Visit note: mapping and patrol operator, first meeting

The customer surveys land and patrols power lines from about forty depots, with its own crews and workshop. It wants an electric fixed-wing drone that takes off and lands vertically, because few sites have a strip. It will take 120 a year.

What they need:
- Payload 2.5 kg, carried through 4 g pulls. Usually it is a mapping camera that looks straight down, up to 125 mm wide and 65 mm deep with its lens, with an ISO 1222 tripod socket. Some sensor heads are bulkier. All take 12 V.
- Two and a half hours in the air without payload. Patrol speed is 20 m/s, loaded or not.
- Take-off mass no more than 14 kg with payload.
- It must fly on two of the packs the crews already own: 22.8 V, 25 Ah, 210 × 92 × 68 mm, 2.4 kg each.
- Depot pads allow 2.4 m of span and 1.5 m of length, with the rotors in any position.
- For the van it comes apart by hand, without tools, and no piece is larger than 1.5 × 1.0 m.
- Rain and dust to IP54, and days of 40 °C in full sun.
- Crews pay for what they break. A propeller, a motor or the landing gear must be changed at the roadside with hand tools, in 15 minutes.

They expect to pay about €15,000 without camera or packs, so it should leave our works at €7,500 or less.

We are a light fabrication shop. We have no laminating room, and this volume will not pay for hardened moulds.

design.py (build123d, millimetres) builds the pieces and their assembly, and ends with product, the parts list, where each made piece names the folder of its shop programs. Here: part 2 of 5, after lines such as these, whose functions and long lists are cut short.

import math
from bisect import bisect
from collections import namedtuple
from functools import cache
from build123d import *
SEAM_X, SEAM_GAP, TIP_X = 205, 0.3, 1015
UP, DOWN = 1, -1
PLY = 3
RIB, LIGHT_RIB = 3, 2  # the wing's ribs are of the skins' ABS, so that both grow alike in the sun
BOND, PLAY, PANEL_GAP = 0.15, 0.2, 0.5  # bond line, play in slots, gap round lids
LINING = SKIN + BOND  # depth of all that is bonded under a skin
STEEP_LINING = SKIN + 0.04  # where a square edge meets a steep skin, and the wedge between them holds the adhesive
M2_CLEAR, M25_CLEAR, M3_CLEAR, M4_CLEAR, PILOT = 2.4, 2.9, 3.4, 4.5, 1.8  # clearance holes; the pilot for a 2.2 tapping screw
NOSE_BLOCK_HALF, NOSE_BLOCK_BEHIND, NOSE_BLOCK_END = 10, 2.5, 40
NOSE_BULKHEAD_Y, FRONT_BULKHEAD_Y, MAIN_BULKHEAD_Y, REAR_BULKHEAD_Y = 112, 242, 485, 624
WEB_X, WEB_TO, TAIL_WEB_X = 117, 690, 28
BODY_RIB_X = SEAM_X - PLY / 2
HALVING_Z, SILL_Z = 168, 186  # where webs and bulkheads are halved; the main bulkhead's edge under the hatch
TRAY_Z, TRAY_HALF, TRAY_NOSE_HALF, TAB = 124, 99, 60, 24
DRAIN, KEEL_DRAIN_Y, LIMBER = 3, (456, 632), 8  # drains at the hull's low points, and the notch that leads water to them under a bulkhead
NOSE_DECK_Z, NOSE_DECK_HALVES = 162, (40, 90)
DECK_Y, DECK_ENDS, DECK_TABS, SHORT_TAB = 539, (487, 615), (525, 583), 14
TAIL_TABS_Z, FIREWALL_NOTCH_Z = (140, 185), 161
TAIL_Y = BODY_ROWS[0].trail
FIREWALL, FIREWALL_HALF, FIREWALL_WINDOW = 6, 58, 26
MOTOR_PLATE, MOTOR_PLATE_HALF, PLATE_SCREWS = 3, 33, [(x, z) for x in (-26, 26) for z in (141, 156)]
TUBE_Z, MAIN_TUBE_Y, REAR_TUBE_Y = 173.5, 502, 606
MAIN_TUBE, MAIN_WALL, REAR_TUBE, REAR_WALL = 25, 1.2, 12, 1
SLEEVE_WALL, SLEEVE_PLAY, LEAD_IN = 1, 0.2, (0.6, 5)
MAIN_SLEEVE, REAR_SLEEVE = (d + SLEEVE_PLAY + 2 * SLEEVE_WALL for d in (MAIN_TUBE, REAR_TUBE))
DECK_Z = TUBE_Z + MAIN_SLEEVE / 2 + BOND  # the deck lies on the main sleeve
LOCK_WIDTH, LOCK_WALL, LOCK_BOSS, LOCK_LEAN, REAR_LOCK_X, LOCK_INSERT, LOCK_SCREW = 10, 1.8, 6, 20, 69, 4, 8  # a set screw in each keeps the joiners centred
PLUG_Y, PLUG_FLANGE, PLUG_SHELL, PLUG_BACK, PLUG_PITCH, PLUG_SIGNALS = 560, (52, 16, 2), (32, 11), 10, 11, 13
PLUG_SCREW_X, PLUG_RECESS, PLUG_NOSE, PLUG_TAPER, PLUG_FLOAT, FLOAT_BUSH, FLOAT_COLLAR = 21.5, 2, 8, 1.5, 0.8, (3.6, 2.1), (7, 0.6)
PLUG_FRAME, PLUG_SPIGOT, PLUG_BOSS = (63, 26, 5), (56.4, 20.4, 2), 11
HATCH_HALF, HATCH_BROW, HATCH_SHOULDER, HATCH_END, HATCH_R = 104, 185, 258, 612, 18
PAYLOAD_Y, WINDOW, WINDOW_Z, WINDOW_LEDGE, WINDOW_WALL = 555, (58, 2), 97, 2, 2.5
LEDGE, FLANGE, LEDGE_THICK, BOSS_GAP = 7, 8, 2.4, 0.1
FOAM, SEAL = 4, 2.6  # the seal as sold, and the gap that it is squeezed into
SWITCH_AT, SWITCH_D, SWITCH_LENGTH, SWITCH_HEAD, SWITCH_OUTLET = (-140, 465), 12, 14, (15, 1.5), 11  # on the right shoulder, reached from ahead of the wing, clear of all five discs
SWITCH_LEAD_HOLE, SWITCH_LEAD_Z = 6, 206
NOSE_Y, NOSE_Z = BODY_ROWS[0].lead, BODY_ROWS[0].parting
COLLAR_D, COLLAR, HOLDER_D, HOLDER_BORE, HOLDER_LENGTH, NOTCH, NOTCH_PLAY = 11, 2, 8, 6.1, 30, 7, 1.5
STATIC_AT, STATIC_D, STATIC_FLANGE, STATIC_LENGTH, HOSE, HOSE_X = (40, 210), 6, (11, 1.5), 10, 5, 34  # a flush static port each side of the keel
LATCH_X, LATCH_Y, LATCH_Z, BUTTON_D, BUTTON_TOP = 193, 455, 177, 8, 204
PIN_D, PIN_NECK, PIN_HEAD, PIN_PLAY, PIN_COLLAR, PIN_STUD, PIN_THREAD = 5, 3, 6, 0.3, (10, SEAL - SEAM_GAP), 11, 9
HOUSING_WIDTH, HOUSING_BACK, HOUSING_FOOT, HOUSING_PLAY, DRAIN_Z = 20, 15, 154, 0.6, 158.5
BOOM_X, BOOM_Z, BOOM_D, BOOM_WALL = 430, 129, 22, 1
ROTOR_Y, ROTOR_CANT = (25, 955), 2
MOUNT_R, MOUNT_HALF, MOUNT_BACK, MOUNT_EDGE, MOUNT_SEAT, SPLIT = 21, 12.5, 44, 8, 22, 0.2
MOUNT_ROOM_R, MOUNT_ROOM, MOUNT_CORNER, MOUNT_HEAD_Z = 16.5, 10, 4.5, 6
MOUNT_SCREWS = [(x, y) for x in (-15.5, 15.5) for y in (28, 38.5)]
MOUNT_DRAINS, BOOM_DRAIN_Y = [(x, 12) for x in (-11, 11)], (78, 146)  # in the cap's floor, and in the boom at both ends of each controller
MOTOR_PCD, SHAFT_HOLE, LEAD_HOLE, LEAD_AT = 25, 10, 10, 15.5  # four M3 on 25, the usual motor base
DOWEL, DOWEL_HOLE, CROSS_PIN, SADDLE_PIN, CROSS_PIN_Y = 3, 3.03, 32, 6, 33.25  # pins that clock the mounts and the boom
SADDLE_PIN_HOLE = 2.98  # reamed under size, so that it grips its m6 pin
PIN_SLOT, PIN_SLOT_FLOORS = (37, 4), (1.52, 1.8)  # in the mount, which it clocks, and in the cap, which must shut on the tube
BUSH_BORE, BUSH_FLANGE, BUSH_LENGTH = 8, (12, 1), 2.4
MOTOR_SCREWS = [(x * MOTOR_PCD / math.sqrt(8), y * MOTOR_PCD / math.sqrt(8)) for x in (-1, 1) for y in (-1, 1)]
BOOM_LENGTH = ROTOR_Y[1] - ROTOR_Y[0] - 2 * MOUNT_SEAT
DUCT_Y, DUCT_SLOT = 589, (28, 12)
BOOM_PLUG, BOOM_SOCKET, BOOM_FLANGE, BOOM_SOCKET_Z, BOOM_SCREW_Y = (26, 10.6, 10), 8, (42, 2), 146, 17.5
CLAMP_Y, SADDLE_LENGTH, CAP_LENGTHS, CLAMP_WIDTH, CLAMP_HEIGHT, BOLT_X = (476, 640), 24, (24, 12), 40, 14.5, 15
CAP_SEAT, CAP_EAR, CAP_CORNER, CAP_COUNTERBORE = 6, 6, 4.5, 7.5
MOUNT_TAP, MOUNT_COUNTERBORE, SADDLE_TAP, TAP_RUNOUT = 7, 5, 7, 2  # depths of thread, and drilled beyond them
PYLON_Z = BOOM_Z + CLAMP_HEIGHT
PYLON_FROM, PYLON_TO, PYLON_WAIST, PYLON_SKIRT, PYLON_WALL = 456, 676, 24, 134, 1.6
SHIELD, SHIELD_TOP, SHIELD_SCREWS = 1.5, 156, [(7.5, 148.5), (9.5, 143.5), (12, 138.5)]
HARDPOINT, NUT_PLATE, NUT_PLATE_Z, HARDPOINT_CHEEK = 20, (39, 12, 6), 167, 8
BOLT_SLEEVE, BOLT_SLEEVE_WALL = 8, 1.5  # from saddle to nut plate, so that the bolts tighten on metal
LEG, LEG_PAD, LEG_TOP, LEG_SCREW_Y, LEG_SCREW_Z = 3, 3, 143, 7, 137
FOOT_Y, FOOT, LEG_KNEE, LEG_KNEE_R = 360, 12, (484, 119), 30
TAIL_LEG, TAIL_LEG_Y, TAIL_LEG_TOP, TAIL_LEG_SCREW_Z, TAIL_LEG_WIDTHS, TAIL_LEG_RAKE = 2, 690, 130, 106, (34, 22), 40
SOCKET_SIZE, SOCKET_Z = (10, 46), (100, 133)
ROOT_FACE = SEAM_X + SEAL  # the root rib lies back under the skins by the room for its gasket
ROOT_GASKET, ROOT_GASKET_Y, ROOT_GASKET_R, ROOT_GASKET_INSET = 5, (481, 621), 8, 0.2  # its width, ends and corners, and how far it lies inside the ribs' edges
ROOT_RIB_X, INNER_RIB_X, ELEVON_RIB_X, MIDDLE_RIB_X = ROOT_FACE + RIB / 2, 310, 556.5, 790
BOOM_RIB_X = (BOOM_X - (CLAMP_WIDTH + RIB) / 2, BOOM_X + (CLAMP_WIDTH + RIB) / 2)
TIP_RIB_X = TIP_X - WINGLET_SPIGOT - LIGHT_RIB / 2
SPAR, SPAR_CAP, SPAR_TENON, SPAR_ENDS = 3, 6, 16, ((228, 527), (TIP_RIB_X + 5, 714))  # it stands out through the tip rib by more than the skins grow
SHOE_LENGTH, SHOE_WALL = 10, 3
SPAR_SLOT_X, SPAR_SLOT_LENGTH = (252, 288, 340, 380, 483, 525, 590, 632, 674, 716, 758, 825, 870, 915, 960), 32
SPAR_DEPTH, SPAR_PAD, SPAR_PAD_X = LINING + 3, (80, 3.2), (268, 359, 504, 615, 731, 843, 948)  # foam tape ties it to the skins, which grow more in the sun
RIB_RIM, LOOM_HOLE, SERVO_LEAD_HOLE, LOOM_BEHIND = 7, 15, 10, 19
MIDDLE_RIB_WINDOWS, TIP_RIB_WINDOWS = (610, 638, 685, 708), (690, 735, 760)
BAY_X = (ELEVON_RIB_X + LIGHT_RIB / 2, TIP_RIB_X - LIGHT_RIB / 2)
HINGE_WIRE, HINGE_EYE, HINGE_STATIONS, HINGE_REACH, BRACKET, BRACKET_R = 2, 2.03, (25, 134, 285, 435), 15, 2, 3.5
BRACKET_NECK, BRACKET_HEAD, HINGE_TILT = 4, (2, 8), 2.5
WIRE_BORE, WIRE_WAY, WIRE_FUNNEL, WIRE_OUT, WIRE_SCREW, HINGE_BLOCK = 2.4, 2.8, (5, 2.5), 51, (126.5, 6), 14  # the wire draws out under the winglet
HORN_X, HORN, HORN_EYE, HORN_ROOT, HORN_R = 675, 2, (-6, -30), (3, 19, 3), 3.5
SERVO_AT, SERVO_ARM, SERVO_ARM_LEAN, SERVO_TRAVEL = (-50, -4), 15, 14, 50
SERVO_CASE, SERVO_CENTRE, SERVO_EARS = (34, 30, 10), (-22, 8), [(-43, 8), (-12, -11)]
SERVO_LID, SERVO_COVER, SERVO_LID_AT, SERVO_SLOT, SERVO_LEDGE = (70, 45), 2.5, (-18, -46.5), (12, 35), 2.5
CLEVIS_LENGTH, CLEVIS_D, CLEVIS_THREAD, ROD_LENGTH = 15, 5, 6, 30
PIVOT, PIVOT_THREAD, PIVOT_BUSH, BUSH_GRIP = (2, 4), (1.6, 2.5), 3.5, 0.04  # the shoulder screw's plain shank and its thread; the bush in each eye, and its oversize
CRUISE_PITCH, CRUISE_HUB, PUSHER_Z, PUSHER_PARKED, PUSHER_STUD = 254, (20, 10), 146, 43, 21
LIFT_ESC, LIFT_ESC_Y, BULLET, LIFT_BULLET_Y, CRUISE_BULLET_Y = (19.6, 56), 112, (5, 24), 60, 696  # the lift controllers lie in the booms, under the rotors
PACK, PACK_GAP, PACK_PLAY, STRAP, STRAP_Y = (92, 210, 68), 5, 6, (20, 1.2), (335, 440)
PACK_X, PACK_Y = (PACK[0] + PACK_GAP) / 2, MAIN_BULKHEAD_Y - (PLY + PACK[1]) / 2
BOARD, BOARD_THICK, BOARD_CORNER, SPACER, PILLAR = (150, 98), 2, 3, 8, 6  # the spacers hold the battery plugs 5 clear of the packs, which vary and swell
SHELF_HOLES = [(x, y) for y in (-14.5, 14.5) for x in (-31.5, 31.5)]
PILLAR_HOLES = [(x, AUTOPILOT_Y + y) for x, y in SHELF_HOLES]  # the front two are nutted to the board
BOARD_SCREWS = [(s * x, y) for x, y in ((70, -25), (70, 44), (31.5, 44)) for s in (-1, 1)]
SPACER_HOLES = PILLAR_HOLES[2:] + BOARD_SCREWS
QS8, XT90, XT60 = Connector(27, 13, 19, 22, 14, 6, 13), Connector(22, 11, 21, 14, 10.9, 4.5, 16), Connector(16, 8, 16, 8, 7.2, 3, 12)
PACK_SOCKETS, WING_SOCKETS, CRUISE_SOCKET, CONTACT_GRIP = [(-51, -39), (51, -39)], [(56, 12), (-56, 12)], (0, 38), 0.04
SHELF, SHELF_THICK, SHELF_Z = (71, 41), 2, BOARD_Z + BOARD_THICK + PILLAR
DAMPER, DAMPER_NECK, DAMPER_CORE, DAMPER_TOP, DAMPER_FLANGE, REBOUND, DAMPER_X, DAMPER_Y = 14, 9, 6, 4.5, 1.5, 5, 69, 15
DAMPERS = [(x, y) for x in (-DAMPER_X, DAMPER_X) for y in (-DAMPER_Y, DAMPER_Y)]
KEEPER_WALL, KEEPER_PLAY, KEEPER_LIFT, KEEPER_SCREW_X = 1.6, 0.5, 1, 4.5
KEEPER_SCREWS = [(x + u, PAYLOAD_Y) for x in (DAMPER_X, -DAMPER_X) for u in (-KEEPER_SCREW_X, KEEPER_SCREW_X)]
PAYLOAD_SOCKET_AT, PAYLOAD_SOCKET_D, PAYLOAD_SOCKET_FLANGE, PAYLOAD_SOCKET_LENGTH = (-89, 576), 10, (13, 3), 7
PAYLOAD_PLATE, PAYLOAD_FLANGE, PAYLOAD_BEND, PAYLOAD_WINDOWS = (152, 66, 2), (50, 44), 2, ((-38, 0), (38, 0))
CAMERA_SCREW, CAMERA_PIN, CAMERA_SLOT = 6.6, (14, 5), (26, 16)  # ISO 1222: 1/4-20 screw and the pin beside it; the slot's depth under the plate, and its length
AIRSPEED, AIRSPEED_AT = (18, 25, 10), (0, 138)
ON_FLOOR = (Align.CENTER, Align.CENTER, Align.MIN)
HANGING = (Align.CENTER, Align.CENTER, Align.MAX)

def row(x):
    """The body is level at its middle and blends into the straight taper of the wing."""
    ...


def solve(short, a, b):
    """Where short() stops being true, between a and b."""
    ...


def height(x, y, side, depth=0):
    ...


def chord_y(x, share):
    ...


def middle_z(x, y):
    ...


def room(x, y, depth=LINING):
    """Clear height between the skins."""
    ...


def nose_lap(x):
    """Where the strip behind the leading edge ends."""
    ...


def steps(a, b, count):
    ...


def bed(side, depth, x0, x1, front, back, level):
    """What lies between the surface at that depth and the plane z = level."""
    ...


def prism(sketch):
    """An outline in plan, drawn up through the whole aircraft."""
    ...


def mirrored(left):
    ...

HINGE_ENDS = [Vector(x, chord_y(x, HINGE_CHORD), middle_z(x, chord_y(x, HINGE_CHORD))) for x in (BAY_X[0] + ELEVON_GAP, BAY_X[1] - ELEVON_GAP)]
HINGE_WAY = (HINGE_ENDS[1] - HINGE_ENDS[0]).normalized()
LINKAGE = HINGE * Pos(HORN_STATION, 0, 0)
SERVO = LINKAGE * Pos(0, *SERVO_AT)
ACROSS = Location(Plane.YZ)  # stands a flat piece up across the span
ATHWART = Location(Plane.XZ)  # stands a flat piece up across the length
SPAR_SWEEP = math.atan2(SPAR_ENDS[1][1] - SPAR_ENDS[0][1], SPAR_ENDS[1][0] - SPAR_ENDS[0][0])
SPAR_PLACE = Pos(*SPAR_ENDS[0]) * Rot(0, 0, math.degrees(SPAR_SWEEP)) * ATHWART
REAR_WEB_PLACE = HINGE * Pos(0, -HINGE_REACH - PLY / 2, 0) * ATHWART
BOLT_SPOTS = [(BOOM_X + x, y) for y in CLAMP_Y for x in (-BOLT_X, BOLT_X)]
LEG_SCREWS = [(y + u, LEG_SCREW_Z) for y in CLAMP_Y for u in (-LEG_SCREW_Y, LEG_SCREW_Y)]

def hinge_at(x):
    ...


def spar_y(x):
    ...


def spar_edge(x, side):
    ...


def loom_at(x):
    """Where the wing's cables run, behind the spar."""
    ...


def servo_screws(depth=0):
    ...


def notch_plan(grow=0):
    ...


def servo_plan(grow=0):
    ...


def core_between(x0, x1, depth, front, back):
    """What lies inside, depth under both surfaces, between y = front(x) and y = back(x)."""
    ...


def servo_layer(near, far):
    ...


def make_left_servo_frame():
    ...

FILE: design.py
@cache
def make_left_servo_cover():
    """The servo is screwed to its cover, and comes out with it."""
    with BuildPart() as posts:
        with Locations([SERVO * Pos(x, y, -1) for x, y in SERVO_EARS]):
            Cylinder(3, 20, align=HANGING)
        with Locations(SERVO * Pos(*SERVO_CENTRE, -SERVO_CASE[2] / 2)):
            with GridLocations(SERVO_CASE[0] - 8, 0, 2, 1):
                Box(2, SERVO_CASE[1] - 6, 20, align=HANGING)
        add(servo_layer(0.5, 12), mode=Mode.INTERSECT)
    with BuildPart() as part:
        add(servo_layer(0, SERVO_COVER) & prism(servo_plan()))
        add(posts.part)
        with Locations([SERVO * Pos(x, y, -1) for x, y in SERVO_EARS]):
            Cylinder(PILOT / 2, 13, mode=Mode.SUBTRACT)
        with Locations(servo_screws()):
            Cylinder(M2_CLEAR / 2, 6, mode=Mode.SUBTRACT)
        with BuildSketch(Plane(LINKAGE)):
            with Locations((0, SERVO_LID_AT[1])):
                RectangleRounded(*SERVO_SLOT, 2)
        extrude(amount=-30, mode=Mode.SUBTRACT)
        with Locations(SERVO * ACROSS):
            Cylinder(SERVO_ARM + CLEVIS_D / 2 + 1, SERVO_SLOT[0] - 4, mode=Mode.SUBTRACT)  # room for the clevis to swing
    return part.part


def make_right_servo_frame():
    return mirrored(make_left_servo_frame())


def make_right_servo_cover():
    return mirrored(make_left_servo_cover())


# ---- Ribs, bulkheads, webs and decks ----
def between_skins(place, spots, thick=PLY, depth=LINING):
    """The outline of a plate at that place which clears both skins by a bond line."""
    plane, edges = Plane(place), []
    for side, least in ((UP, min), (DOWN, max)):
        edges.append([])
        for s in spots:
            faces = [plane.from_local_coords((s, 0, t)) for t in (-thick / 2, thick / 2)]
            edges[-1].append((s, least(height(p.X, p.Y, side, depth) - p.Z for p in faces)))
    with BuildSketch() as outline:
        with BuildLine():
            for edge in edges:
                Spline(*edge)
            Line(edges[0][0], edges[1][0])
            Line(edges[0][-1], edges[1][-1])
        make_face()
    return outline.sketch


def rib_outline(x, thick, back=None):
    """From the nose strip, or in an end rib from where the nose is 6 deep, to where the tail is 4 deep."""
    def clear(y):
        return min(room(x + t, y) for t in (-thick / 2, thick / 2))
    lead = max(row(x + t).lead for t in (-thick / 2, thick / 2))
    front = solve(lambda y: clear(y) < 6, lead, chord_y(x, 0.3)) if x in (BODY_RIB_X, ROOT_RIB_X, TIP_RIB_X) else nose_lap(x + thick / 2) + BOND
    back = back or solve(lambda y: clear(y) > 4, chord_y(x, 0.5), row(x).trail)
    return between_skins(Pos(x, 0, 0) * ACROSS, [lead + w * w for w in steps(math.sqrt(front - lead), math.sqrt(back - lead), 20)], thick)


def bulkhead_outline(y, half=None, thick=PLY, depth=LINING):
    half = half or solve(lambda x: nose_lap(x) + BOND < y - thick / 2, 0, SEAM_X)
    return between_skins(Pos(0, y, 0) * ATHWART, steps(-half, half, 2 * max(round(half / 6), 10)), thick, depth)


def plate(outline, thick=PLY):
    with BuildPart() as part:
        extrude(outline, amount=thick / 2, dir=(0, 0, 1), both=True)
    return part.part


def rib(x, thick, sleeves=(), windows=(), holes=(), spar=False, back=None):
    """sleeves: (y, diameter); windows: y of each lightening hole; holes: (y, z, diameter). The spar crosses at a slant."""
    with BuildSketch() as outline:
        add(rib_outline(x, thick, back))
        for y, z, d in [*((y, TUBE_Z, d + PLAY) for y, d in sleeves), *((y, middle_z(x, y), round(room(x, y) - 2 * RIB_RIM)) for y in windows), *holes]:
            with Locations((y, z)):
                Circle(d / 2, mode=Mode.SUBTRACT)
        if spar:
            top, bottom = (spar_edge(x - thick / 2, side).Z for side in (UP, DOWN))
            with Locations((spar_y(x), (top + bottom) / 2)):
                Rectangle(SPAR / math.cos(SPAR_SWEEP) + thick * math.tan(SPAR_SWEEP) + PLAY, top - bottom + PLAY, mode=Mode.SUBTRACT)
    return outline.sketch


SLEEVES = [(MAIN_TUBE_Y, MAIN_SLEEVE), (REAR_TUBE_Y, REAR_SLEEVE)]


def joint_rib(x, thick, *holes):
    with BuildSketch() as outline:
        add(rib(x, thick, SLEEVES, holes=holes))
        with Locations((PLUG_Y, TUBE_Z)):
            RectangleRounded(*(size + PLAY for size in PLUG_SPIGOT[:2]), 4, mode=Mode.SUBTRACT)
    return outline.sketch


def make_body_rib():
    return plate(joint_rib(BODY_RIB_X, PLY, (LATCH_Y, LATCH_Z, PIN_D + 1), (LATCH_Y, DRAIN_Z, DRAIN)))


def make_root_rib():
    return plate(joint_rib(ROOT_RIB_X, RIB, (LATCH_Y, LATCH_Z, 4.2)), RIB)


def gasket_outline(inset):
    """Along the root rib's edges, with round corners."""
    with BuildSketch() as outline:
        add(between_skins(Pos(ROOT_FACE, 0, 0) * ACROSS, steps(ROOT_GASKET_Y[0] + inset, ROOT_GASKET_Y[1] - inset, 8), 0, LINING + ROOT_GASKET_INSET + inset))
        fillet(outline.vertices(), ROOT_GASKET_R - inset)
    return outline.sketch


def make_root_gasket():
    """One ring round both joiners and the connector; the latch and its drain lie outside it. Stuck on the root rib, and drawn at its free thickness."""
    with BuildSketch() as ring:
        add(gasket_outline(0))
        add(gasket_outline(ROOT_GASKET), mode=Mode.SUBTRACT)
    return plate(ring.sketch, FOAM)


def make_inner_rib():
    return plate(rib(INNER_RIB_X, LIGHT_RIB, SLEEVES, (420, 460, 632), [(*loom_at(INNER_RIB_X)[1:], LOOM_HOLE)], spar=True), LIGHT_RIB)


def make_inner_boom_rib():
    x = BOOM_RIB_X[0]
    return plate(rib(x, RIB, SLEEVES, (449,), [(*loom_at(x)[1:], LOOM_HOLE)], spar=True), RIB)


def make_outer_boom_rib():
    x = BOOM_RIB_X[1]
    return plate(rib(x, RIB, (), (668,), [(*loom_at(x)[1:], SERVO_LEAD_HOLE)], spar=True), RIB)


def make_elevon_rib():
    return plate(rib(ELEVON_RIB_X, LIGHT_RIB, (), (512, 545, 578, 650), [(*loom_at(ELEVON_RIB_X)[1:], SERVO_LEAD_HOLE)], spar=True), LIGHT_RIB)


def make_middle_rib():
    back = hinge_at(MIDDLE_RIB_X - LIGHT_RIB / 2).Y - (HINGE_REACH + PLY) / HINGE_WAY.X - PANEL_GAP
    return plate(rib(MIDDLE_RIB_X, LIGHT_RIB, (), MIDDLE_RIB_WINDOWS, spar=True, back=back), LIGHT_RIB)


def make_tip_rib():
    return plate(rib(TIP_RIB_X, LIGHT_RIB, (), TIP_RIB_WINDOWS, [(hinge_at(TIP_RIB_X).Y, hinge_at(TIP_RIB_X).Z, 2 * HINGE_WIRE)], spar=True), LIGHT_RIB)


def make_spar():
    """The ribs are threaded on from the tip, so that its edges run unbroken. It is bonded to the two boom ribs only, and slides in the others as the skins grow."""
    def along(x):
        return (x - SPAR_ENDS[0][0]) / math.cos(SPAR_SWEEP)
    end = SPAR / 2 * math.tan(SPAR_SWEEP) + BOND
    with BuildSketch() as outline:
        add(between_skins(SPAR_PLACE, steps(end, along(SPAR_ENDS[1][0]) - end, 12), SPAR, SPAR_DEPTH))
        with Locations((end, TUBE_Z)):
            Rectangle(2 * SHOE_LENGTH, SPAR_TENON)
        for x in SPAR_SLOT_X:
            with Locations((along(x), middle_z(x, spar_y(x)))):
                SlotOverall(SPAR_SLOT_LENGTH, round(room(x, spar_y(x), SPAR_DEPTH) - 2 * SPAR_CAP), mode=Mode.SUBTRACT)
    return plate(outline.sketch, SPAR)


def make_spar_shoe():
    """It ties the tenon at the spar's root to the main sleeve, and touches neither skin nor rib. Its outer face is x = 0, on the sleeve's axis."""
    r, reach = MAIN_SLEEVE / 2, SPAR_ENDS[0][1] - MAIN_TUBE_Y
    with BuildPart() as part:
        with BuildSketch(Plane.YZ):
            Circle(r + SHOE_WALL)
            RectangleRounded(reach + SPAR + SHOE_WALL, SPAR_TENON + 3 * SHOE_WALL, SHOE_WALL, align=(Align.MIN, Align.CENTER))
            Circle(r + BOND, mode=Mode.SUBTRACT)
        extrude(amount=-SHOE_LENGTH)
        with Locations(Pos(0, reach, 0) * Rot(0, 0, math.degrees(SPAR_SWEEP))):
            Box(3 * SHOE_LENGTH, SPAR + 2 * BOND, SPAR_TENON + 2 * BOND, mode=Mode.SUBTRACT)
    return part.part


def make_rear_web():
    """It closes the wing ahead of the elevon, and is of the skins' plastic, to grow with them. Each hinge bracket goes in at a tall slot and sideways into a low one."""
    start, end = ((x - REAR_WEB_PLACE.position.X) / HINGE_WAY.X for x in BAY_X)
    with BuildSketch() as outline:
        add(between_skins(REAR_WEB_PLACE, steps(start + 0.6, end - 0.6, 8)))
        with Locations([(s, 0) for s in HINGE_STATIONS]):
            Rectangle(BRACKET + PLAY, BRACKET_NECK + PLAY, mode=Mode.SUBTRACT)
            with Locations((-BRACKET - PLAY, 0)):
                Rectangle(BRACKET + 2 * PLAY, BRACKET_HEAD[1] + PLAY, mode=Mode.SUBTRACT)
    return plate(outline.sketch)


def make_nose_block():
    """It ties the two skins together behind the nose and carries the probe's holder. Its tip fills the skins' notch, flush with the outside."""
    half = NOSE_BLOCK_HALF
    with BuildPart() as part:
        add(core_between(-half, half, LINING, lambda x: row(x).lead + NOSE_BLOCK_BEHIND, lambda x: NOSE_BLOCK_END))
        add(core_between(-half, half, 0, lambda x: row(x).lead + BOND, lambda x: NOSE_BLOCK_END) & prism(notch_plan(-BOND)))
        with Locations(Pos(0, NOSE_Y, NOSE_Z) * ATHWART):
            Cylinder((HOLDER_D + PLAY) / 2, 2 * NOSE_BLOCK_END, mode=Mode.SUBTRACT)
    return part.part


def limber_hole(y):
    with BuildSketch() as notch:
        with Locations((0, height(0, y, DOWN, LINING))):
            Circle(LIMBER / 2)
    return notch.sketch


def make_nose_bulkhead():
    with BuildSketch() as outline:
        add(bulkhead_outline(NOSE_BULKHEAD_Y, depth=STEEP_LINING))
        add(limber_hole(NOSE_BULKHEAD_Y), mode=Mode.SUBTRACT)
        with Locations((0, NOSE_DECK_Z + PLY / 2)):
            Rectangle(TAB + PLAY, PLY + PLAY, mode=Mode.SUBTRACT)
        with Locations((0, NOSE_DECK_Z + PLY + 10), (0, NOSE_DECK_Z - 16)):
            SlotOverall(44, 14, mode=Mode.SUBTRACT)
    return plate(outline.sketch)


def make_front_bulkhead():
    """Cut down to the nose deck, which lies on it."""
    with BuildSketch() as outline:
        add(bulkhead_outline(FRONT_BULKHEAD_Y, WEB_X - PLY / 2 - BOND))
        add(limber_hole(FRONT_BULKHEAD_Y), mode=Mode.SUBTRACT)
        with Locations((0, NOSE_DECK_Z)):
            Rectangle(2 * WEB_X, 100, align=(Align.CENTER, Align.MIN), mode=Mode.SUBTRACT)
        with Locations((0, TRAY_Z + PLY / 2)):
            with GridLocations(TRAY_NOSE_HALF, 0, 2, 1):
                Rectangle(TAB + PLAY, PLY + PLAY, mode=Mode.SUBTRACT)
        with Locations((0, TRAY_Z + 17)):
            with GridLocations(70, 0, 2, 1):
                SlotOverall(56, 14, mode=Mode.SUBTRACT)
    return plate(outline.sketch)


def wide_bulkhead(y):
    """From rib to rib, halved with the two webs."""
    with BuildSketch() as outline:
        add(bulkhead_outline(y, SEAM_X - PLY - BOND))
        with Locations([(x, HALVING_Z) for x in (-WEB_X, WEB_X)]):
            Rectangle(PLY + PLAY, 100, align=(Align.CENTER, Align.MAX), mode=Mode.SUBTRACT)
        with Locations([(x, middle_z(x, y)) for x in (-150, 150)]):
            Circle(round(room(165, y) / 2 - RIB_RIM), mode=Mode.SUBTRACT)
    return outline.sketch


def make_main_bulkhead():
    """The batteries' end stop."""
    with BuildSketch() as outline:
        add(wide_bulkhead(MAIN_BULKHEAD_Y))
        add(limber_hole(MAIN_BULKHEAD_Y), mode=Mode.SUBTRACT)
        with Locations((0, SILL_Z)):
            RectangleRounded(2 * (HATCH_HALF + FLANGE + 1), 100, 8, align=(Align.CENTER, Align.MIN), mode=Mode.SUBTRACT)
        with Locations((0, TRAY_Z + PLY / 2)):
            with GridLocations(TRAY_NOSE_HALF, 0, 2, 1):
                Rectangle(TAB + PLAY, PLY + PLAY, mode=Mode.SUBTRACT)
        with Locations([(x, (TRAY_Z + PLY + SILL_Z) / 2) for x in (-PACK_X, PACK_X)]):
            SlotOverall(70, 26, mode=Mode.SUBTRACT)
    return plate(outline.sketch)


def make_rear_bulkhead():
    with BuildSketch() as outline:
        add(wide_bulkhead(REAR_BULKHEAD_Y))
        with Locations((0, 166)):
            RectangleRounded(2 * TAIL_WEB_X - 16, 70, 8, mode=Mode.SUBTRACT)
        with Locations([(x, 162) for x in (-68, 68)]):
            SlotOverall(60, 36, mode=Mode.SUBTRACT)
        with Locations([(x, z) for x in (-TAIL_WEB_X, TAIL_WEB_X) for z in TAIL_TABS_Z]):
            Rectangle(PLY + PLAY, SHORT_TAB + PLAY, mode=Mode.SUBTRACT)
    return plate(outline.sketch)


def make_body_web():
    with BuildSketch() as outline:
        add(rib(WEB_X, PLY, SLEEVES, (300, 375, 650), [(448, middle_z(WEB_X, 448), 50), (SWITCH_AT[1], SWITCH_LEAD_Z, SWITCH_LEAD_HOLE)], back=WEB_TO))
        with Locations([(y, HALVING_Z) for y in (MAIN_BULKHEAD_Y, REAR_BULKHEAD_Y)]):
            Rectangle(PLY + PLAY, 100, align=(Align.CENTER, Align.MIN), mode=Mode.SUBTRACT)
        with Locations([(y, DECK_Z + PLY / 2) for y in DECK_TABS]):
            Rectangle(SHORT_TAB + PLAY, PLY + PLAY, mode=Mode.SUBTRACT)
        with Locations((sum(DECK_TABS) / 2, DECK_Z + PLY + 6)):
            RectangleRounded(36, 13, 4, mode=Mode.SUBTRACT)  # the wing's leads and their plug
        with Locations((PLUG_Y, 162)):
            SlotOverall(56, 28, mode=Mode.SUBTRACT)
    return plate(outline.sketch)


def make_tail_web():
    """Two are tenoned into the rear bulkhead and the firewall: they set the thrust line, and carry the thrust."""
    front, back = REAR_BULKHEAD_Y + PLY / 2, TAIL_Y - FIREWALL
    with BuildSketch() as outline:
        add(between_skins(Pos(TAIL_WEB_X, 0, 0) * ACROSS, steps(front, TAIL_Y - 1, 8)))
        with Locations((back, FIREWALL_NOTCH_Z)):
            Rectangle(FIREWALL, 50, align=(Align.MIN, Align.MAX), mode=Mode.SUBTRACT)
        with Locations([(front, z) for z in TAIL_TABS_Z]):
            Rectangle(2 * PLY, SHORT_TAB)
        with Locations((660, 158)):
            SlotOverall(44, 26, mode=Mode.SUBTRACT)
    return plate(outline.sketch)


def make_firewall():
    """Its window clears the motor's screws and leads, so that the motor comes off from outside, on its plate."""
    with BuildSketch() as outline:
        add(bulkhead_outline(TAIL_Y - FIREWALL / 2, FIREWALL_HALF, FIREWALL, STEEP_LINING))
        with Locations((0, PUSHER_Z)):
            RectangleRounded(FIREWALL_WINDOW, FIREWALL_WINDOW, 3, mode=Mode.SUBTRACT)
            with Locations((LEAD_AT, 0)):
                Circle(BUSH_FLANGE[0] / 2 + PANEL_GAP, mode=Mode.SUBTRACT)
        with Locations(PLATE_SCREWS):
            Circle(3 / 2, mode=Mode.SUBTRACT)
        with Locations([(s * (TAIL_WEB_X + (FIREWALL - PLY - PLAY) / 2), FIREWALL_NOTCH_Z) for s in (-1, 1)]):
            Rectangle(FIREWALL, 20, align=(Align.CENTER, Align.MIN), mode=Mode.SUBTRACT)
    return plate(outline.sketch, FIREWALL)


def make_motor_plate():
    with BuildSketch() as outline:
        add(bulkhead_outline(TAIL_Y - MOTOR_PLATE / 2, MOTOR_PLATE_HALF, MOTOR_PLATE))
        with Locations((0, PUSHER_Z)):
            with Locations(MOTOR_SCREWS):
                Circle(M3_CLEAR / 2, mode=Mode.SUBTRACT)
            with Locations((LEAD_AT, 0)):
                Circle(LEAD_HOLE / 2, mode=Mode.SUBTRACT)
        with Locations(PLATE_SCREWS):
            Circle(M3_CLEAR / 2, mode=Mode.SUBTRACT)
    return plate(outline.sketch, MOTOR_PLATE)


def make_battery_tray():
    front, back = FRONT_BULKHEAD_Y + PLY / 2, MAIN_BULKHEAD_Y - PLY / 2
    side = [(TRAY_NOSE_HALF, front), (TRAY_HALF, STRAP_Y[0] - STRAP[0]), (TRAY_HALF, back)]
    with BuildSketch() as outline:
        Polygon(*side, *((-x, y) for x, y in side[::-1]), align=None)
        with Locations([(x, y) for x in (-TRAY_NOSE_HALF / 2, TRAY_NOSE_HALF / 2) for y in (front, back)]):
            Rectangle(TAB, 2 * PLY)
        with Locations([(x, y) for x in (-2 * PACK_X, 0, 2 * PACK_X) for y in STRAP_Y]):
            Rectangle(PACK_GAP, STRAP[0] + 2, mode=Mode.SUBTRACT)
        with Locations([(x, sum(STRAP_Y) / 2) for x in (-PACK_X, PACK_X)]):
            RectangleRounded(56, 66, 12, mode=Mode.SUBTRACT)
    return plate(outline.sketch)


def make_nose_deck():
    """Its rear edge is the batteries' front stop."""
    front, back = NOSE_BULKHEAD_Y + PLY / 2, FRONT_BULKHEAD_Y + PLY / 2
    side = [*zip(NOSE_DECK_HALVES, (front, back)), (NOSE_DECK_HALVES[1], PACK_Y - PACK[1] / 2 - PACK_PLAY)]
    with BuildSketch() as outline:
        Polygon(*side, *((-x, y) for x, y in side[::-1]), align=None)
        with Locations((0, front)):
            Rectangle(TAB, 2 * PLY)
        with Locations([(x, AIRSPEED_AT[1] + 14) for x in (-HOSE_X, HOSE_X)]):
            SlotOverall(44, 16, rotation=90, mode=Mode.SUBTRACT)  # static hoses
        with Locations([(x, (back + side[-1][1]) / 2) for x in (-PACK_X, PACK_X)]):
            SlotOverall(60, 14, mode=Mode.SUBTRACT)
    return plate(outline.sketch)


def make_main_deck():
    """The payload bay's roof, from web to web and over both sleeves, with the power board on it."""
    with BuildSketch() as outline:
        with Locations((0, sum(DECK_ENDS) / 2 - DECK_Y)):
            Rectangle(2 * WEB_X - PLY, DECK_ENDS[1] - DECK_ENDS[0])
        with Locations([(0, y - DECK_Y) for y in DECK_TABS]):
            Rectangle(2 * WEB_X + PLY, SHORT_TAB)
        with Locations(SPACER_HOLES):
            Circle(M3_CLEAR / 2, mode=Mode.SUBTRACT)
        with Locations([(x, PAYLOAD_Y - DECK_Y + y) for x, y in DAMPERS]):
            Circle(DAMPER_NECK / 2, mode=Mode.SUBTRACT)
        with Locations([(x, y - DECK_Y) for x, y in KEEPER_SCREWS]):
            Circle(M3_CLEAR / 2, mode=Mode.SUBTRACT)
        with Locations((PAYLOAD_SOCKET_AT[0], PAYLOAD_SOCKET_AT[1] - DECK_Y)):
            Circle((PAYLOAD_SOCKET_D + PLAY) / 2, mode=Mode.SUBTRACT)
    return plate(outline.sketch)


def make_damper_keeper():
    """Screwed to the deck over two dampers, and clear of them while they work. It stops their square flanges from turning or lifting under a screw, and covers them from the board."""
    pocket, roof = DAMPER + 2 * KEEPER_PLAY, DAMPER_TOP + KEEPER_LIFT
    with BuildPart() as part:
        with BuildSketch():
            RectangleRounded(pocket + 2 * KEEPER_WALL, 2 * DAMPER_Y + pocket + 2 * KEEPER_WALL, KEEPER_WALL)
        extrude(amount=roof + KEEPER_WALL)
        with GridLocations(0, 2 * DAMPER_Y, 1, 2):
            Box(pocket, pocket, roof, align=ON_FLOOR, mode=Mode.SUBTRACT)
        with GridLocations(2 * KEEPER_SCREW_X, 0, 2, 1):
            Cylinder(4 / 2, LOCK_INSERT, align=ON_FLOOR, mode=Mode.SUBTRACT)
            Cylinder(M3_CLEAR / 2, roof + PLAY, align=ON_FLOOR, mode=Mode.SUBTRACT)
    return part.part

def joiner_lock(sleeve, lean):
    """It ties a body sleeve to the deck. Its set screw leans toward the belly opening, and bears on the joiner through the sleeve."""
    r, roof = sleeve / 2, DECK_Z - BOND - TUBE_Z
    with BuildPart() as part:
        with BuildSketch(Plane.YZ):
            Circle(r + LOCK_WALL)
            Rectangle(2 * (r + LOCK_WALL), roof, align=(Align.CENTER, Align.MIN))
            Rectangle(LOCK_WIDTH, r + LOCK_BOSS, rotation=lean, align=(Align.CENTER, Align.MAX))
            with Locations((0, roof)):
                Rectangle(4 * r, r, align=(Align.CENTER, Align.MIN), mode=Mode.SUBTRACT)
            Circle(r + BOND, mode=Mode.SUBTRACT)
            if r + LOCK_WALL > roof:
                Rectangle(r, roof, align=(Align.CENTER, Align.MIN), mode=Mode.SUBTRACT)
        extrude(amount=LOCK_WIDTH / 2, both=True)
        with Locations(Rot(180 + lean, 0, 0)):
            Cylinder(4 / 2, r + LOCK_BOSS, align=ON_FLOOR, mode=Mode.SUBTRACT)
    return part.part


def make_main_joiner_lock():
    return joiner_lock(MAIN_SLEEVE, LOCK_LEAN)


def make_rear_joiner_lock():
    return joiner_lock(REAR_SLEEVE, -LOCK_LEAN)


def make_connector_frame():
    """Bonded behind a joint rib, whose inner face is z = 0; its spigot centres it in the rib's window. The connector is screwed into it from outside."""
    with BuildPart() as part:
        with BuildSketch():
            RectangleRounded(*PLUG_FRAME[:2], 7)
        extrude(amount=-PLUG_FRAME[2])
        with BuildSketch():
            RectangleRounded(*PLUG_SPIGOT[:2], 4)
        extrude(amount=PLUG_SPIGOT[2])
        with GridLocations(2 * PLUG_SCREW_X, 0, 2, 1):
            Cylinder(3, PLUG_BOSS, align=HANGING)
        with BuildSketch(Plane.XY.offset(-PLUG_RECESS)):
            RectangleRounded(*(size + 2 * (PLUG_FLOAT + PLAY) for size in PLUG_FLANGE[:2]), 3)
        extrude(amount=PLUG_BOSS, mode=Mode.SUBTRACT)
        with BuildSketch():
            RectangleRounded(*(size + 2 * (PLUG_FLOAT + PLAY) for size in PLUG_SHELL), 3)
            with GridLocations(2 * PLUG_SCREW_X, 0, 2, 1):
                Circle(PILOT / 2)
        extrude(amount=-PLUG_BOSS, mode=Mode.SUBTRACT)
    return part.part


def payload_face():
    with BuildSketch() as outline:
        RectangleRounded(*PAYLOAD_PLATE[:2], 6)
        Circle(CAMERA_SCREW / 2, mode=Mode.SUBTRACT)
        with Locations((0, -CAMERA_PIN[0])):
            Circle(CAMERA_PIN[1] / 2, mode=Mode.SUBTRACT)
        with Locations(DAMPERS):
            Circle(M4_CLEAR / 2, mode=Mode.SUBTRACT)
        with Locations(PAYLOAD_WINDOWS):
            RectangleRounded(40, 42, 10, mode=Mode.SUBTRACT)
    return outline.sketch


def payload_flange():
    """It runs along y from the end of its bend."""
    with BuildSketch() as outline:
        Rectangle(PAYLOAD_FLANGE[0], PAYLOAD_FLANGE[1] - PAYLOAD_BEND, align=(Align.CENTER, Align.MIN))
        fillet(outline.vertices().group_by(Axis.Y)[-1], 10)
        with Locations((0, CAMERA_SLOT[0] - PAYLOAD_BEND)):
            SlotOverall(CAMERA_SLOT[1], CAMERA_SCREW, rotation=90, mode=Mode.SUBTRACT)
    return outline.sketch


def make_payload_plate():
    """The payload is screwed to it on the bench, and both go in from below, by four screws that lie outside a camera 125 wide. Its underside is z = 0.
    A compact mapping camera sits on the flange, lens down, inside the shut cover; a taller load hangs under the middle and out through the opening, with the cover off."""
    edge, thick = PAYLOAD_PLATE[1] / 2, PAYLOAD_PLATE[2]
    with BuildPart() as part:
        extrude(payload_face(), amount=thick)
        with BuildSketch(Plane.YZ):
            with Locations((edge, -PAYLOAD_BEND)):
                Circle(PAYLOAD_BEND + thick)
                Circle(PAYLOAD_BEND, mode=Mode.SUBTRACT)
                Rectangle(3 * thick, 3 * thick, align=(Align.MIN, Align.MIN), mode=Mode.INTERSECT)
        extrude(amount=PAYLOAD_FLANGE[0] / 2, both=True)
        extrude(Pos(0, edge + PAYLOAD_BEND, -PAYLOAD_BEND) * Rot(-90, 0, 0) * payload_flange(), amount=thick, dir=(0, 1, 0))
    return part.part


def make_autopilot_shelf():
    with BuildSketch() as outline:
        RectangleRounded(*SHELF, 4)
        RectangleRounded(34, 19, 5, mode=Mode.SUBTRACT)
        with Locations(SHELF_HOLES):
            Circle(M3_CLEAR / 2, mode=Mode.SUBTRACT)
    return plate(outline.sketch, SHELF_THICK)


def make_power_board():
    with BuildPart() as part:
        with BuildSketch():
            RectangleRounded(*BOARD, BOARD_CORNER)
            with Locations(PILLAR_HOLES + BOARD_SCREWS):
                Circle(3.2 / 2, mode=Mode.SUBTRACT)
            for kind, spots, turn in ((QS8, PACK_SOCKETS, 0), (XT90, WING_SOCKETS, 90), (XT60, [CRUISE_SOCKET], 0)):
                with Locations([Pos(spot) * Rot(0, 0, turn) for spot in spots]):
                    with GridLocations(kind.pitch, 0, 2, 1):
                        Circle(kind.hole / 2, mode=Mode.SUBTRACT)
        extrude(amount=BOARD_THICK)
    return part.part


# ---- Tubes ----
def tube(d, wall, length, lead_in=(0, 0), locks=(), lean=0):
    """lead_in: depth and length of a taper at each end; locks: x of each hole for a set screw."""
    r, half = d / 2, length / 2
    side = [(half, r - lead_in[0]), (half - lead_in[1], r)] if lead_in[0] else [(half, r)]
    with BuildPart() as part:
        with BuildSketch():
            Polygon((half, r - wall), *side, *((-x, y) for x, y in side[::-1]), (-half, r - wall), align=None)
        revolve(axis=Axis.X)
        for x in locks:
            with Locations(Pos(x, 0, 0) * Rot(180 + lean, 0, 0)):
                Cylinder(M3_CLEAR / 2, d, align=ON_FLOOR, mode=Mode.SUBTRACT)
    return part.part


# Each wing sleeve is bonded at one station, the main one at the boom and the rear one at the root, and slides in the other ribs.
SLEEVE_START, MAIN_SLEEVE_END, REAR_SLEEVE_END = ROOT_FACE - 1, BOOM_RIB_X[1] - RIB / 2, BOOM_RIB_X[0] + RIB


def make_main_joiner():
    return tube(MAIN_TUBE, MAIN_WALL, 2 * MAIN_SLEEVE_END - 1, LEAD_IN)


def make_rear_joiner():
    return tube(REAR_TUBE, REAR_WALL, 2 * REAR_SLEEVE_END - 1, LEAD_IN)


def make_main_body_sleeve():
    return tube(MAIN_SLEEVE, SLEEVE_WALL, 2 * SEAM_X, locks=[0], lean=LOCK_LEAN)


def make_rear_body_sleeve():
    return tube(REAR_SLEEVE, SLEEVE_WALL, 2 * SEAM_X, locks=[-REAR_LOCK_X, REAR_LOCK_X], lean=-LOCK_LEAN)


def make_main_wing_sleeve():
    return tube(MAIN_SLEEVE, SLEEVE_WALL, MAIN_SLEEVE_END - SLEEVE_START)


def make_rear_wing_sleeve():
    return tube(REAR_SLEEVE, SLEEVE_WALL, REAR_SLEEVE_END - SLEEVE_START)


DUCT_STATION, SADDLE_STATION = (y - sum(ROTOR_Y) / 2 for y in (DUCT_Y, CLAMP_Y[1]))
CROSS_PIN_STATIONS, LIFT_ESC_STATIONS = ([s * (BOOM_LENGTH / 2 + MOUNT_SEAT - y) for s in (-1, 1)] for y in (CROSS_PIN_Y, LIFT_ESC_Y))
DRAIN_STATIONS = [s * (BOOM_LENGTH / 2 + MOUNT_SEAT - y) for s in (-1, 1) for y in BOOM_DRAIN_Y]


def make_boom():
    """A pin through each end keeps the two motors in line, and the rear saddle's pin leans the whole boom by their cant."""
    with BuildPart() as part:
        add(tube(BOOM_D, BOOM_WALL, BOOM_LENGTH))
        with BuildSketch():
            with Locations((DUCT_STATION, 0)):
                SlotOverall(*DUCT_SLOT)
            with Locations((SADDLE_STATION, 0)):
                Circle(DOWEL_HOLE / 2)
        extrude(amount=BOOM_D, mode=Mode.SUBTRACT)
        with Locations([Pos(x, 0, 0) * ATHWART for x in CROSS_PIN_STATIONS]):
            Cylinder(DOWEL_HOLE / 2, 2 * BOOM_D, mode=Mode.SUBTRACT)
        with Locations([(x, 0, 0) for x in LIFT_ESC_STATIONS]):
            Cylinder(M3_CLEAR / 2, BOOM_D, align=HANGING, mode=Mode.SUBTRACT)
        with Locations([(x, 0, 0) for x in DRAIN_STATIONS]):
            Cylinder(DRAIN / 2, BOOM_D, align=HANGING, mode=Mode.SUBTRACT)
    return part.part


def make_bolt_sleeve():
    return ring(BOLT_SLEEVE, BOLT_SLEEVE - 2 * BOLT_SLEEVE_WALL, NUT_PLATE_Z - PYLON_Z)


# ---- Boom fittings ----
def mount_plan(r, back, corner=0):
    """Round about the motor's axis, square toward the boom."""
    with BuildSketch() as plan:
        Circle(r)
        Rectangle(2 * r, back, align=(Align.CENTER, Align.MIN))
        if corner:
            fillet(plan.vertices().group_by(Axis.Y)[-1], corner)
    return plan.sketch


def mount_half(pin_floor):
    """Half a motor mount on its split face: the leads' room, half the boom's seat and the slot for its cross pin."""
    with BuildPart() as part:
        extrude(Pos(0, 0, SPLIT) * mount_plan(MOUNT_R, MOUNT_BACK), amount=MOUNT_HALF - SPLIT)
        fillet(part.faces().sort_by(Axis.Z)[-1].edges().sort_by(Axis.Y)[:-1], MOUNT_EDGE)
        extrude(mount_plan(MOUNT_ROOM_R, MOUNT_SEAT, MOUNT_CORNER), amount=MOUNT_ROOM, mode=Mode.SUBTRACT)
        with BuildSketch(Plane.XZ.offset(-MOUNT_SEAT)):
            Circle(BOOM_D / 2)
        extrude(amount=-MOUNT_BACK, mode=Mode.SUBTRACT)
        with BuildSketch():
            with Locations((0, CROSS_PIN_Y)):
                SlotOverall(*PIN_SLOT)
        extrude(amount=pin_floor, mode=Mode.SUBTRACT)
    return part.part


def make_motor_mount():
    with BuildPart() as part:
        add(mount_half(PIN_SLOT_FLOORS[0]))
        with Locations((0, 0, MOUNT_HALF)):
            Hole(SHAFT_HOLE / 2)
            with Locations(MOTOR_SCREWS):
                Hole(M3_CLEAR / 2)
            with Locations((0, LEAD_AT)):
                Hole(LEAD_HOLE / 2)
        with Locations(MOUNT_SCREWS):
            Cylinder(2.5 / 2, MOUNT_TAP, align=ON_FLOOR, mode=Mode.SUBTRACT)
            Cylinder(2.05 / 2, MOUNT_TAP + TAP_RUNOUT, align=ON_FLOOR, mode=Mode.SUBTRACT)
    return part.part


def make_mount_cap():
    with BuildPart() as part:
        add(mount_half(PIN_SLOT_FLOORS[1]))
        with Locations([(x, y, MOUNT_HALF) for x, y in MOUNT_SCREWS]):
            CounterBoreHole(M25_CLEAR / 2, MOUNT_COUNTERBORE / 2, MOUNT_HALF - MOUNT_HEAD_Z)
        with Locations(MOUNT_DRAINS):
            Hole(DRAIN / 2)
    return part.part


def clamp_half(length, eared=False):
    """Half a tube clamp; the boom runs along y and the split face looks down."""
    with BuildPart() as part:
        with BuildSketch(Plane.XZ) as outline:
            Rectangle(CLAMP_WIDTH, CAP_EAR if eared else CLAMP_HEIGHT, align=(Align.CENTER, Align.MIN))
            if eared:
                Circle(CLAMP_HEIGHT)
            with Locations((0, SPLIT)):
                Rectangle(2 * CLAMP_WIDTH, CLAMP_WIDTH, align=(Align.CENTER, Align.MAX), mode=Mode.SUBTRACT)
            Circle(BOOM_D / 2, mode=Mode.SUBTRACT)
            if eared:
                fillet(outline.vertices().filter_by(lambda v: abs(v.X) < BOLT_X and abs(v.Y - CAP_EAR) < 0.1), CAP_CORNER)
        extrude(amount=length / 2, both=True)
        with GridLocations(2 * BOLT_X, 0, 2, 1):
            Hole(M4_CLEAR / 2)
    return part.part


def saddle():
    """A pad on its inner side carries the leg."""
    with BuildPart() as part:
        add(clamp_half(SADDLE_LENGTH))
        with Locations((-CLAMP_WIDTH / 2, 0, SPLIT)):
            Box(LEG_PAD, SADDLE_LENGTH, CLAMP_HEIGHT - SPLIT, align=(Align.MAX, Align.CENTER, Align.MIN))
        with Locations([Pos(-CLAMP_WIDTH / 2 - LEG_PAD, y, LEG_SCREW_Z - BOOM_Z) * ACROSS for y in (-LEG_SCREW_Y, LEG_SCREW_Y)]):
            Cylinder(3 / 2, SADDLE_TAP, align=ON_FLOOR, mode=Mode.SUBTRACT)
            Cylinder(2.5 / 2, SADDLE_TAP + TAP_RUNOUT, align=ON_FLOOR, mode=Mode.SUBTRACT)
    return part.part


def make_front_saddle():
    return saddle()


def make_rear_saddle():
    with BuildPart() as part:
        add(saddle())
        with Locations(Rot(0, ROTOR_CANT, 0)):
            Hole(SADDLE_PIN_HOLE / 2)
    return part.part


def bolted_cap(length, eared):
    with BuildPart() as part:
        add(clamp_half(length, eared))
        with Locations([(x, 0, CAP_EAR if eared else CAP_SEAT) for x in (-BOLT_X, BOLT_X)]):
            Cylinder(CAP_COUNTERBORE / 2, CLAMP_HEIGHT, align=ON_FLOOR, mode=Mode.SUBTRACT)
    return part.part


def make_front_cap():
    return bolted_cap(CAP_LENGTHS[0], False)


def make_rear_cap():
    return bolted_cap(CAP_LENGTHS[1], True)


@cache
def make_left_pylon():
    """It fills the gap between wing and saddles, and carries the socket for the boom's leads."""
    half, waist = CLAMP_WIDTH / 2, PYLON_WAIST / 2
    pads = [(y - SADDLE_LENGTH / 2, y + SADDLE_LENGTH / 2) for y in CLAMP_Y]
    side = [(half, PYLON_FROM), (half, pads[0][1] + 4), (waist, pads[0][1] + 34), (waist, pads[1][0] - 22), (half, pads[1][0] - 4), (half, pads[1][1] + 4), (4, PYLON_TO)]
    with BuildSketch() as plan:
        Polygon(*((BOOM_X + x, y) for x, y in side), *((BOOM_X - x, y) for x, y in side[::-1]), align=None)
        fillet(plan.vertices().filter_by_position(Axis.Y, pads[0][1], PYLON_TO - 1), 10)
    with BuildPart() as skirt:
        with Locations((BOOM_X, PYLON_FROM, PYLON_SKIRT)):
            Box(CLAMP_WIDTH, pads[0][0] - PLAY - PYLON_FROM, PYLON_Z - PYLON_SKIRT, align=(Align.CENTER, Align.MIN, Align.MIN))
        with Locations((BOOM_X, (pads[0][1] + 2 + pads[1][0] - 2) / 2, PYLON_Z)):
            Box(PYLON_WAIST - 6, pads[1][0] - pads[0][1] - 4, 6, align=HANGING)
        with Locations(Pos(BOOM_X, DUCT_Y, BOOM_Z) * ATHWART):
            Cylinder(BOOM_D / 2 + PLAY, 400, mode=Mode.SUBTRACT)
    with BuildPart() as part:
        add(bed(DOWN, -0.1, BOOM_X - half - 2, BOOM_X + half + 2, PYLON_FROM - 2, PYLON_TO + 2, PYLON_Z) & prism(plan.sketch))
        add(skirt.part)
        with BuildSketch(Plane.XY.offset(PYLON_Z + PYLON_WALL)):
            with Locations((BOOM_X, (pads[0][0] + pads[1][1]) / 2)):
                RectangleRounded(PYLON_WAIST - 3 * PYLON_WALL, pads[1][1] - pads[0][0], 4)
        extrude(amount=40, mode=Mode.SUBTRACT)
        with Locations((BOOM_X, DUCT_Y, PYLON_Z + 1)):
            Box(DUCT_SLOT[1] + 3, BOOM_FLANGE[0] + 4, BOOM_SOCKET, align=ON_FLOOR)
        with BuildSketch(Plane.XY.offset(BOOM_SOCKET_Z)):
            with Locations((BOOM_X, DUCT_Y)):
                SlotOverall(BOOM_FLANGE[0] + 1, BOOM_PLUG[1] + 1, rotation=90)
        extrude(amount=-BOOM_D, mode=Mode.SUBTRACT)
        with BuildSketch(Plane.XY.offset(BOOM_Z)):
            with Locations((BOOM_X, DUCT_Y)):
                SlotOverall(*(size + 2 * PLAY for size in BOOM_PLUG[:2]), rotation=90)
                with GridLocations(0, 2 * BOOM_SCREW_Y, 1, 2):
                    Circle(PILOT / 2)
            with Locations(BOLT_SPOTS):
                Circle((BOLT_SLEEVE + PLAY) / 2)
        extrude(amount=50, mode=Mode.SUBTRACT)
        with Locations([Pos(BOOM_X + x, PYLON_FROM, z) * ATHWART for x, z in SHIELD_SCREWS]):
            Cylinder(PILOT / 2, 6, align=HANGING, mode=Mode.SUBTRACT)
    return part.part


def make_right_pylon():
    return mirrored(make_left_pylon())


def make_pylon_shield():
    """A stone guard on the pylon's face."""
    with BuildSketch() as outline:
        with Locations((0, PYLON_SKIRT)):
            RectangleRounded(CLAMP_WIDTH, SHIELD_TOP - PYLON_SKIRT, 2, align=(Align.CENTER, Align.MIN))
        with Locations((0, BOOM_Z)):
            Circle(BOOM_D / 2 + PANEL_GAP, mode=Mode.SUBTRACT)
        with Locations(SHIELD_SCREWS):
            Circle(M2_CLEAR / 2, mode=Mode.SUBTRACT)
    return plate(outline.sketch, SHIELD)


def hardpoint(y, sleeved=False):
    """A block between the boom ribs, with a tunnel for the nut plate. The front one also ties both ribs to the main sleeve."""
    half, back = CLAMP_WIDTH / 2 - BOND, MAIN_TUBE_Y + MAIN_SLEEVE / 2 + RIB_RIM if sleeved else y + HARDPOINT / 2
    with BuildPart() as part:
        add(core_between(BOOM_X - half, BOOM_X + half, LINING, lambda x: y - HARDPOINT / 2, lambda x: back))
        with Locations((BOOM_X, y, NUT_PLATE_Z)):
            Box(CLAMP_WIDTH, NUT_PLATE[1] + 3 * PLAY, NUT_PLATE[2] + 3 * PLAY, align=ON_FLOOR, mode=Mode.SUBTRACT)
            with GridLocations(2 * BOLT_X, 0, 2, 1):
                Cylinder(M4_CLEAR / 2, 5 * NUT_PLATE[2], mode=Mode.SUBTRACT)
        with BuildSketch(Plane.XY.offset(NUT_PLATE_Z + 1)):
            with Locations([(BOOM_X + s * CLAMP_WIDTH / 2, y) for s in (-1, 1)]):
                SlotCenterToCenter(CLAMP_WIDTH - 2 * BOLT_X, BOLT_SLEEVE + PLAY)
        extrude(amount=-HARDPOINT, mode=Mode.SUBTRACT)
        with Locations((BOOM_X, y, NUT_PLATE_Z + NUT_PLATE[2] + 4)):
            Box(2 * (half - HARDPOINT_CHEEK), 2 * HARDPOINT, 50, align=ON_FLOOR, mode=Mode.SUBTRACT)
        if sleeved:
            with Locations((BOOM_X, y + HARDPOINT / 2, TUBE_Z)):
                Box(2 * (half - HARDPOINT_CHEEK), 100, 100, align=(Align.CENTER, Align.MIN, Align.CENTER), mode=Mode.SUBTRACT)
            with Locations(Pos(BOOM_X, MAIN_TUBE_Y, TUBE_Z) * ACROSS):
                Cylinder(MAIN_SLEEVE / 2 + BOND, CLAMP_WIDTH, mode=Mode.SUBTRACT)
    return part.part


def make_nut_plate():
    with BuildPart() as part:
        Box(*NUT_PLATE)
        with GridLocations(2 * BOLT_X, 0, 2, 1):
            Hole(4 / 2)
    return part.part


def make_left_front_hardpoint():
    return hardpoint(CLAMP_Y[0], sleeved=True)


def make_left_rear_hardpoint():
    return hardpoint(CLAMP_Y[1])


def make_right_front_hardpoint():
    return mirrored(make_left_front_hardpoint())


def make_right_rear_hardpoint():
    return mirrored(make_left_rear_hardpoint())


def make_main_leg():
    """The blade is raked forward, so that the aircraft cannot nose over. Its tail is screwed to both saddles, which take the foot's moment between them."""
    front, back, r = CLAMP_Y[0] - SADDLE_LENGTH / 2, CLAMP_Y[1] + SADDLE_LENGTH / 2, FOOT / 2
    foot = Vector(FOOT_Y, r)
    along = (foot - Vector(CLAMP_Y[0], LEG_SCREW_Z)).normalized() * r
    across = along.rotate(Axis.Z, 90)
    with BuildSketch() as outline:
        with BuildLine():
            Polyline(foot - across, (front, LEG_TOP), (back, LEG_TOP), (back, 2 * LEG_SCREW_Z - LEG_TOP), LEG_KNEE, foot + across)
            ThreePointArc(foot + across, foot + along, foot - across)
        make_face()
        fillet(outline.vertices().filter_by_position(Axis.Y, BOOM_Z, LEG_TOP + 1), 3)
        fillet(outline.vertices().sort_by_distance(LEG_KNEE)[0], LEG_KNEE_R)
        with Locations(LEG_SCREWS):
            Circle(3.2 / 2, mode=Mode.SUBTRACT)
    return plate(outline.sketch, LEG)


def make_tail_leg():
    """It is raked aft, so that its foot guards the pusher."""
    (half, foot), knee = (width / 2 for width in TAIL_LEG_WIDTHS), SOCKET_Z[0]
    with BuildSketch() as outline:
        with BuildLine():
            FilletPolyline((-half, knee), (-half, TAIL_LEG_TOP), (half, TAIL_LEG_TOP), (half, knee), radius=3)
            Line((half, knee), (TAIL_LEG_RAKE + foot, foot))
            ThreePointArc((TAIL_LEG_RAKE + foot, foot), (TAIL_LEG_RAKE, 0), (TAIL_LEG_RAKE - foot, foot))
            Line((TAIL_LEG_RAKE - foot, foot), (-half, knee))
        make_face()
        with Locations([(y, TAIL_LEG_SCREW_Z) for y in (-LEG_SCREW_Y, LEG_SCREW_Y)]):
            Circle(3.2 / 2, mode=Mode.SUBTRACT)
    return plate(outline.sketch, TAIL_LEG)


def make_leg_socket():
    """Its stub stands out through the keel, so that the leg is changed from outside."""
    half, reach = TAIL_WEB_X - PLY / 2 - BOND, SOCKET_SIZE[1] / 2 + 4
    with BuildPart() as part:
        add(bed(DOWN, LINING, -half, half, TAIL_LEG_Y - reach, TAIL_LEG_Y + reach, SOCKET_Z[1]))
        with BuildSketch(Plane.XY.offset(SOCKET_Z[0])):
            with Locations((0, TAIL_LEG_Y)):
                SlotOverall(*SOCKET_SIZE[::-1], rotation=90)
        extrude(amount=TAIL_LEG_TOP - SOCKET_Z[0])
        with Locations((0, TAIL_LEG_Y, TAIL_LEG_TOP)):
            Box(TAIL_LEG + 2 * BOND, TAIL_LEG_WIDTHS[0] + 3 * PLAY, 50, align=HANGING, mode=Mode.SUBTRACT)
        with Locations([Pos(0, TAIL_LEG_Y + y, TAIL_LEG_SCREW_Z) * ACROSS for y in (-LEG_SCREW_Y, LEG_SCREW_Y)]):
            Cylinder(M3_CLEAR / 2, 2 * SOCKET_SIZE[0], mode=Mode.SUBTRACT)
    return part.part


# ---- Elevon fittings ----
def make_hinge_bracket():
    """Its shoulders lie on both faces of the rear web, and take the pushrod's force either way. The eye is reamed."""
    web, neck, head = -HINGE_REACH - PLY - PLAY, BRACKET_NECK / 2, BRACKET_HEAD[1] / 2
    side = [(0, BRACKET_R), (-HINGE_REACH, BRACKET_R + 1), (-HINGE_REACH, neck), (web, neck), (web, head), (web - BRACKET_HEAD[0], head)]
    with BuildSketch() as outline:
        Circle(BRACKET_R)
        Polygon(*side, *((x, -y) for x, y in side[::-1]), align=None)
        Circle(HINGE_EYE / 2, mode=Mode.SUBTRACT)
    return plate(outline.sketch, BRACKET)


HINGE_LENGTH = round((HINGE_ENDS[1] - HINGE_ENDS[0]).length - 1 + WIRE_OUT)


def make_hinge_wire():
    with BuildPart() as part:
        with BuildSketch(Plane.YZ):
            Circle(HINGE_WIRE / 2)
        extrude(amount=HINGE_LENGTH / 2, both=True)
        chamfer(part.edges().filter_by(GeomType.CIRCLE), 0.5)
    return part.part


def make_horn():
    front, back, top = HORN_ROOT
    eye, knee = Vector(HORN_EYE), -12
    rim = Vector(HORN_R, 0).rotate(Axis.Z, -35)
    with BuildSketch() as outline:
        with BuildLine():
            Polyline(eye - rim, (front, knee), (front, top), (back, top), (back, knee + 4), eye + rim)
            ThreePointArc(eye + rim, eye + rim.rotate(Axis.Z, -90), eye - rim)
        make_face()
        with Locations(HORN_EYE):
            Circle(PIVOT_BUSH / 2, mode=Mode.SUBTRACT)
    return plate(outline.sketch, HORN)


# ---- Turned pieces, each along z ----
def turned(*corners):
    """corners: (radius, z) round the section."""
    with BuildPart() as part:
        with BuildSketch(Plane.XZ):
            Polygon(*corners, align=None)
        revolve(axis=Axis.Z)
    return part.part
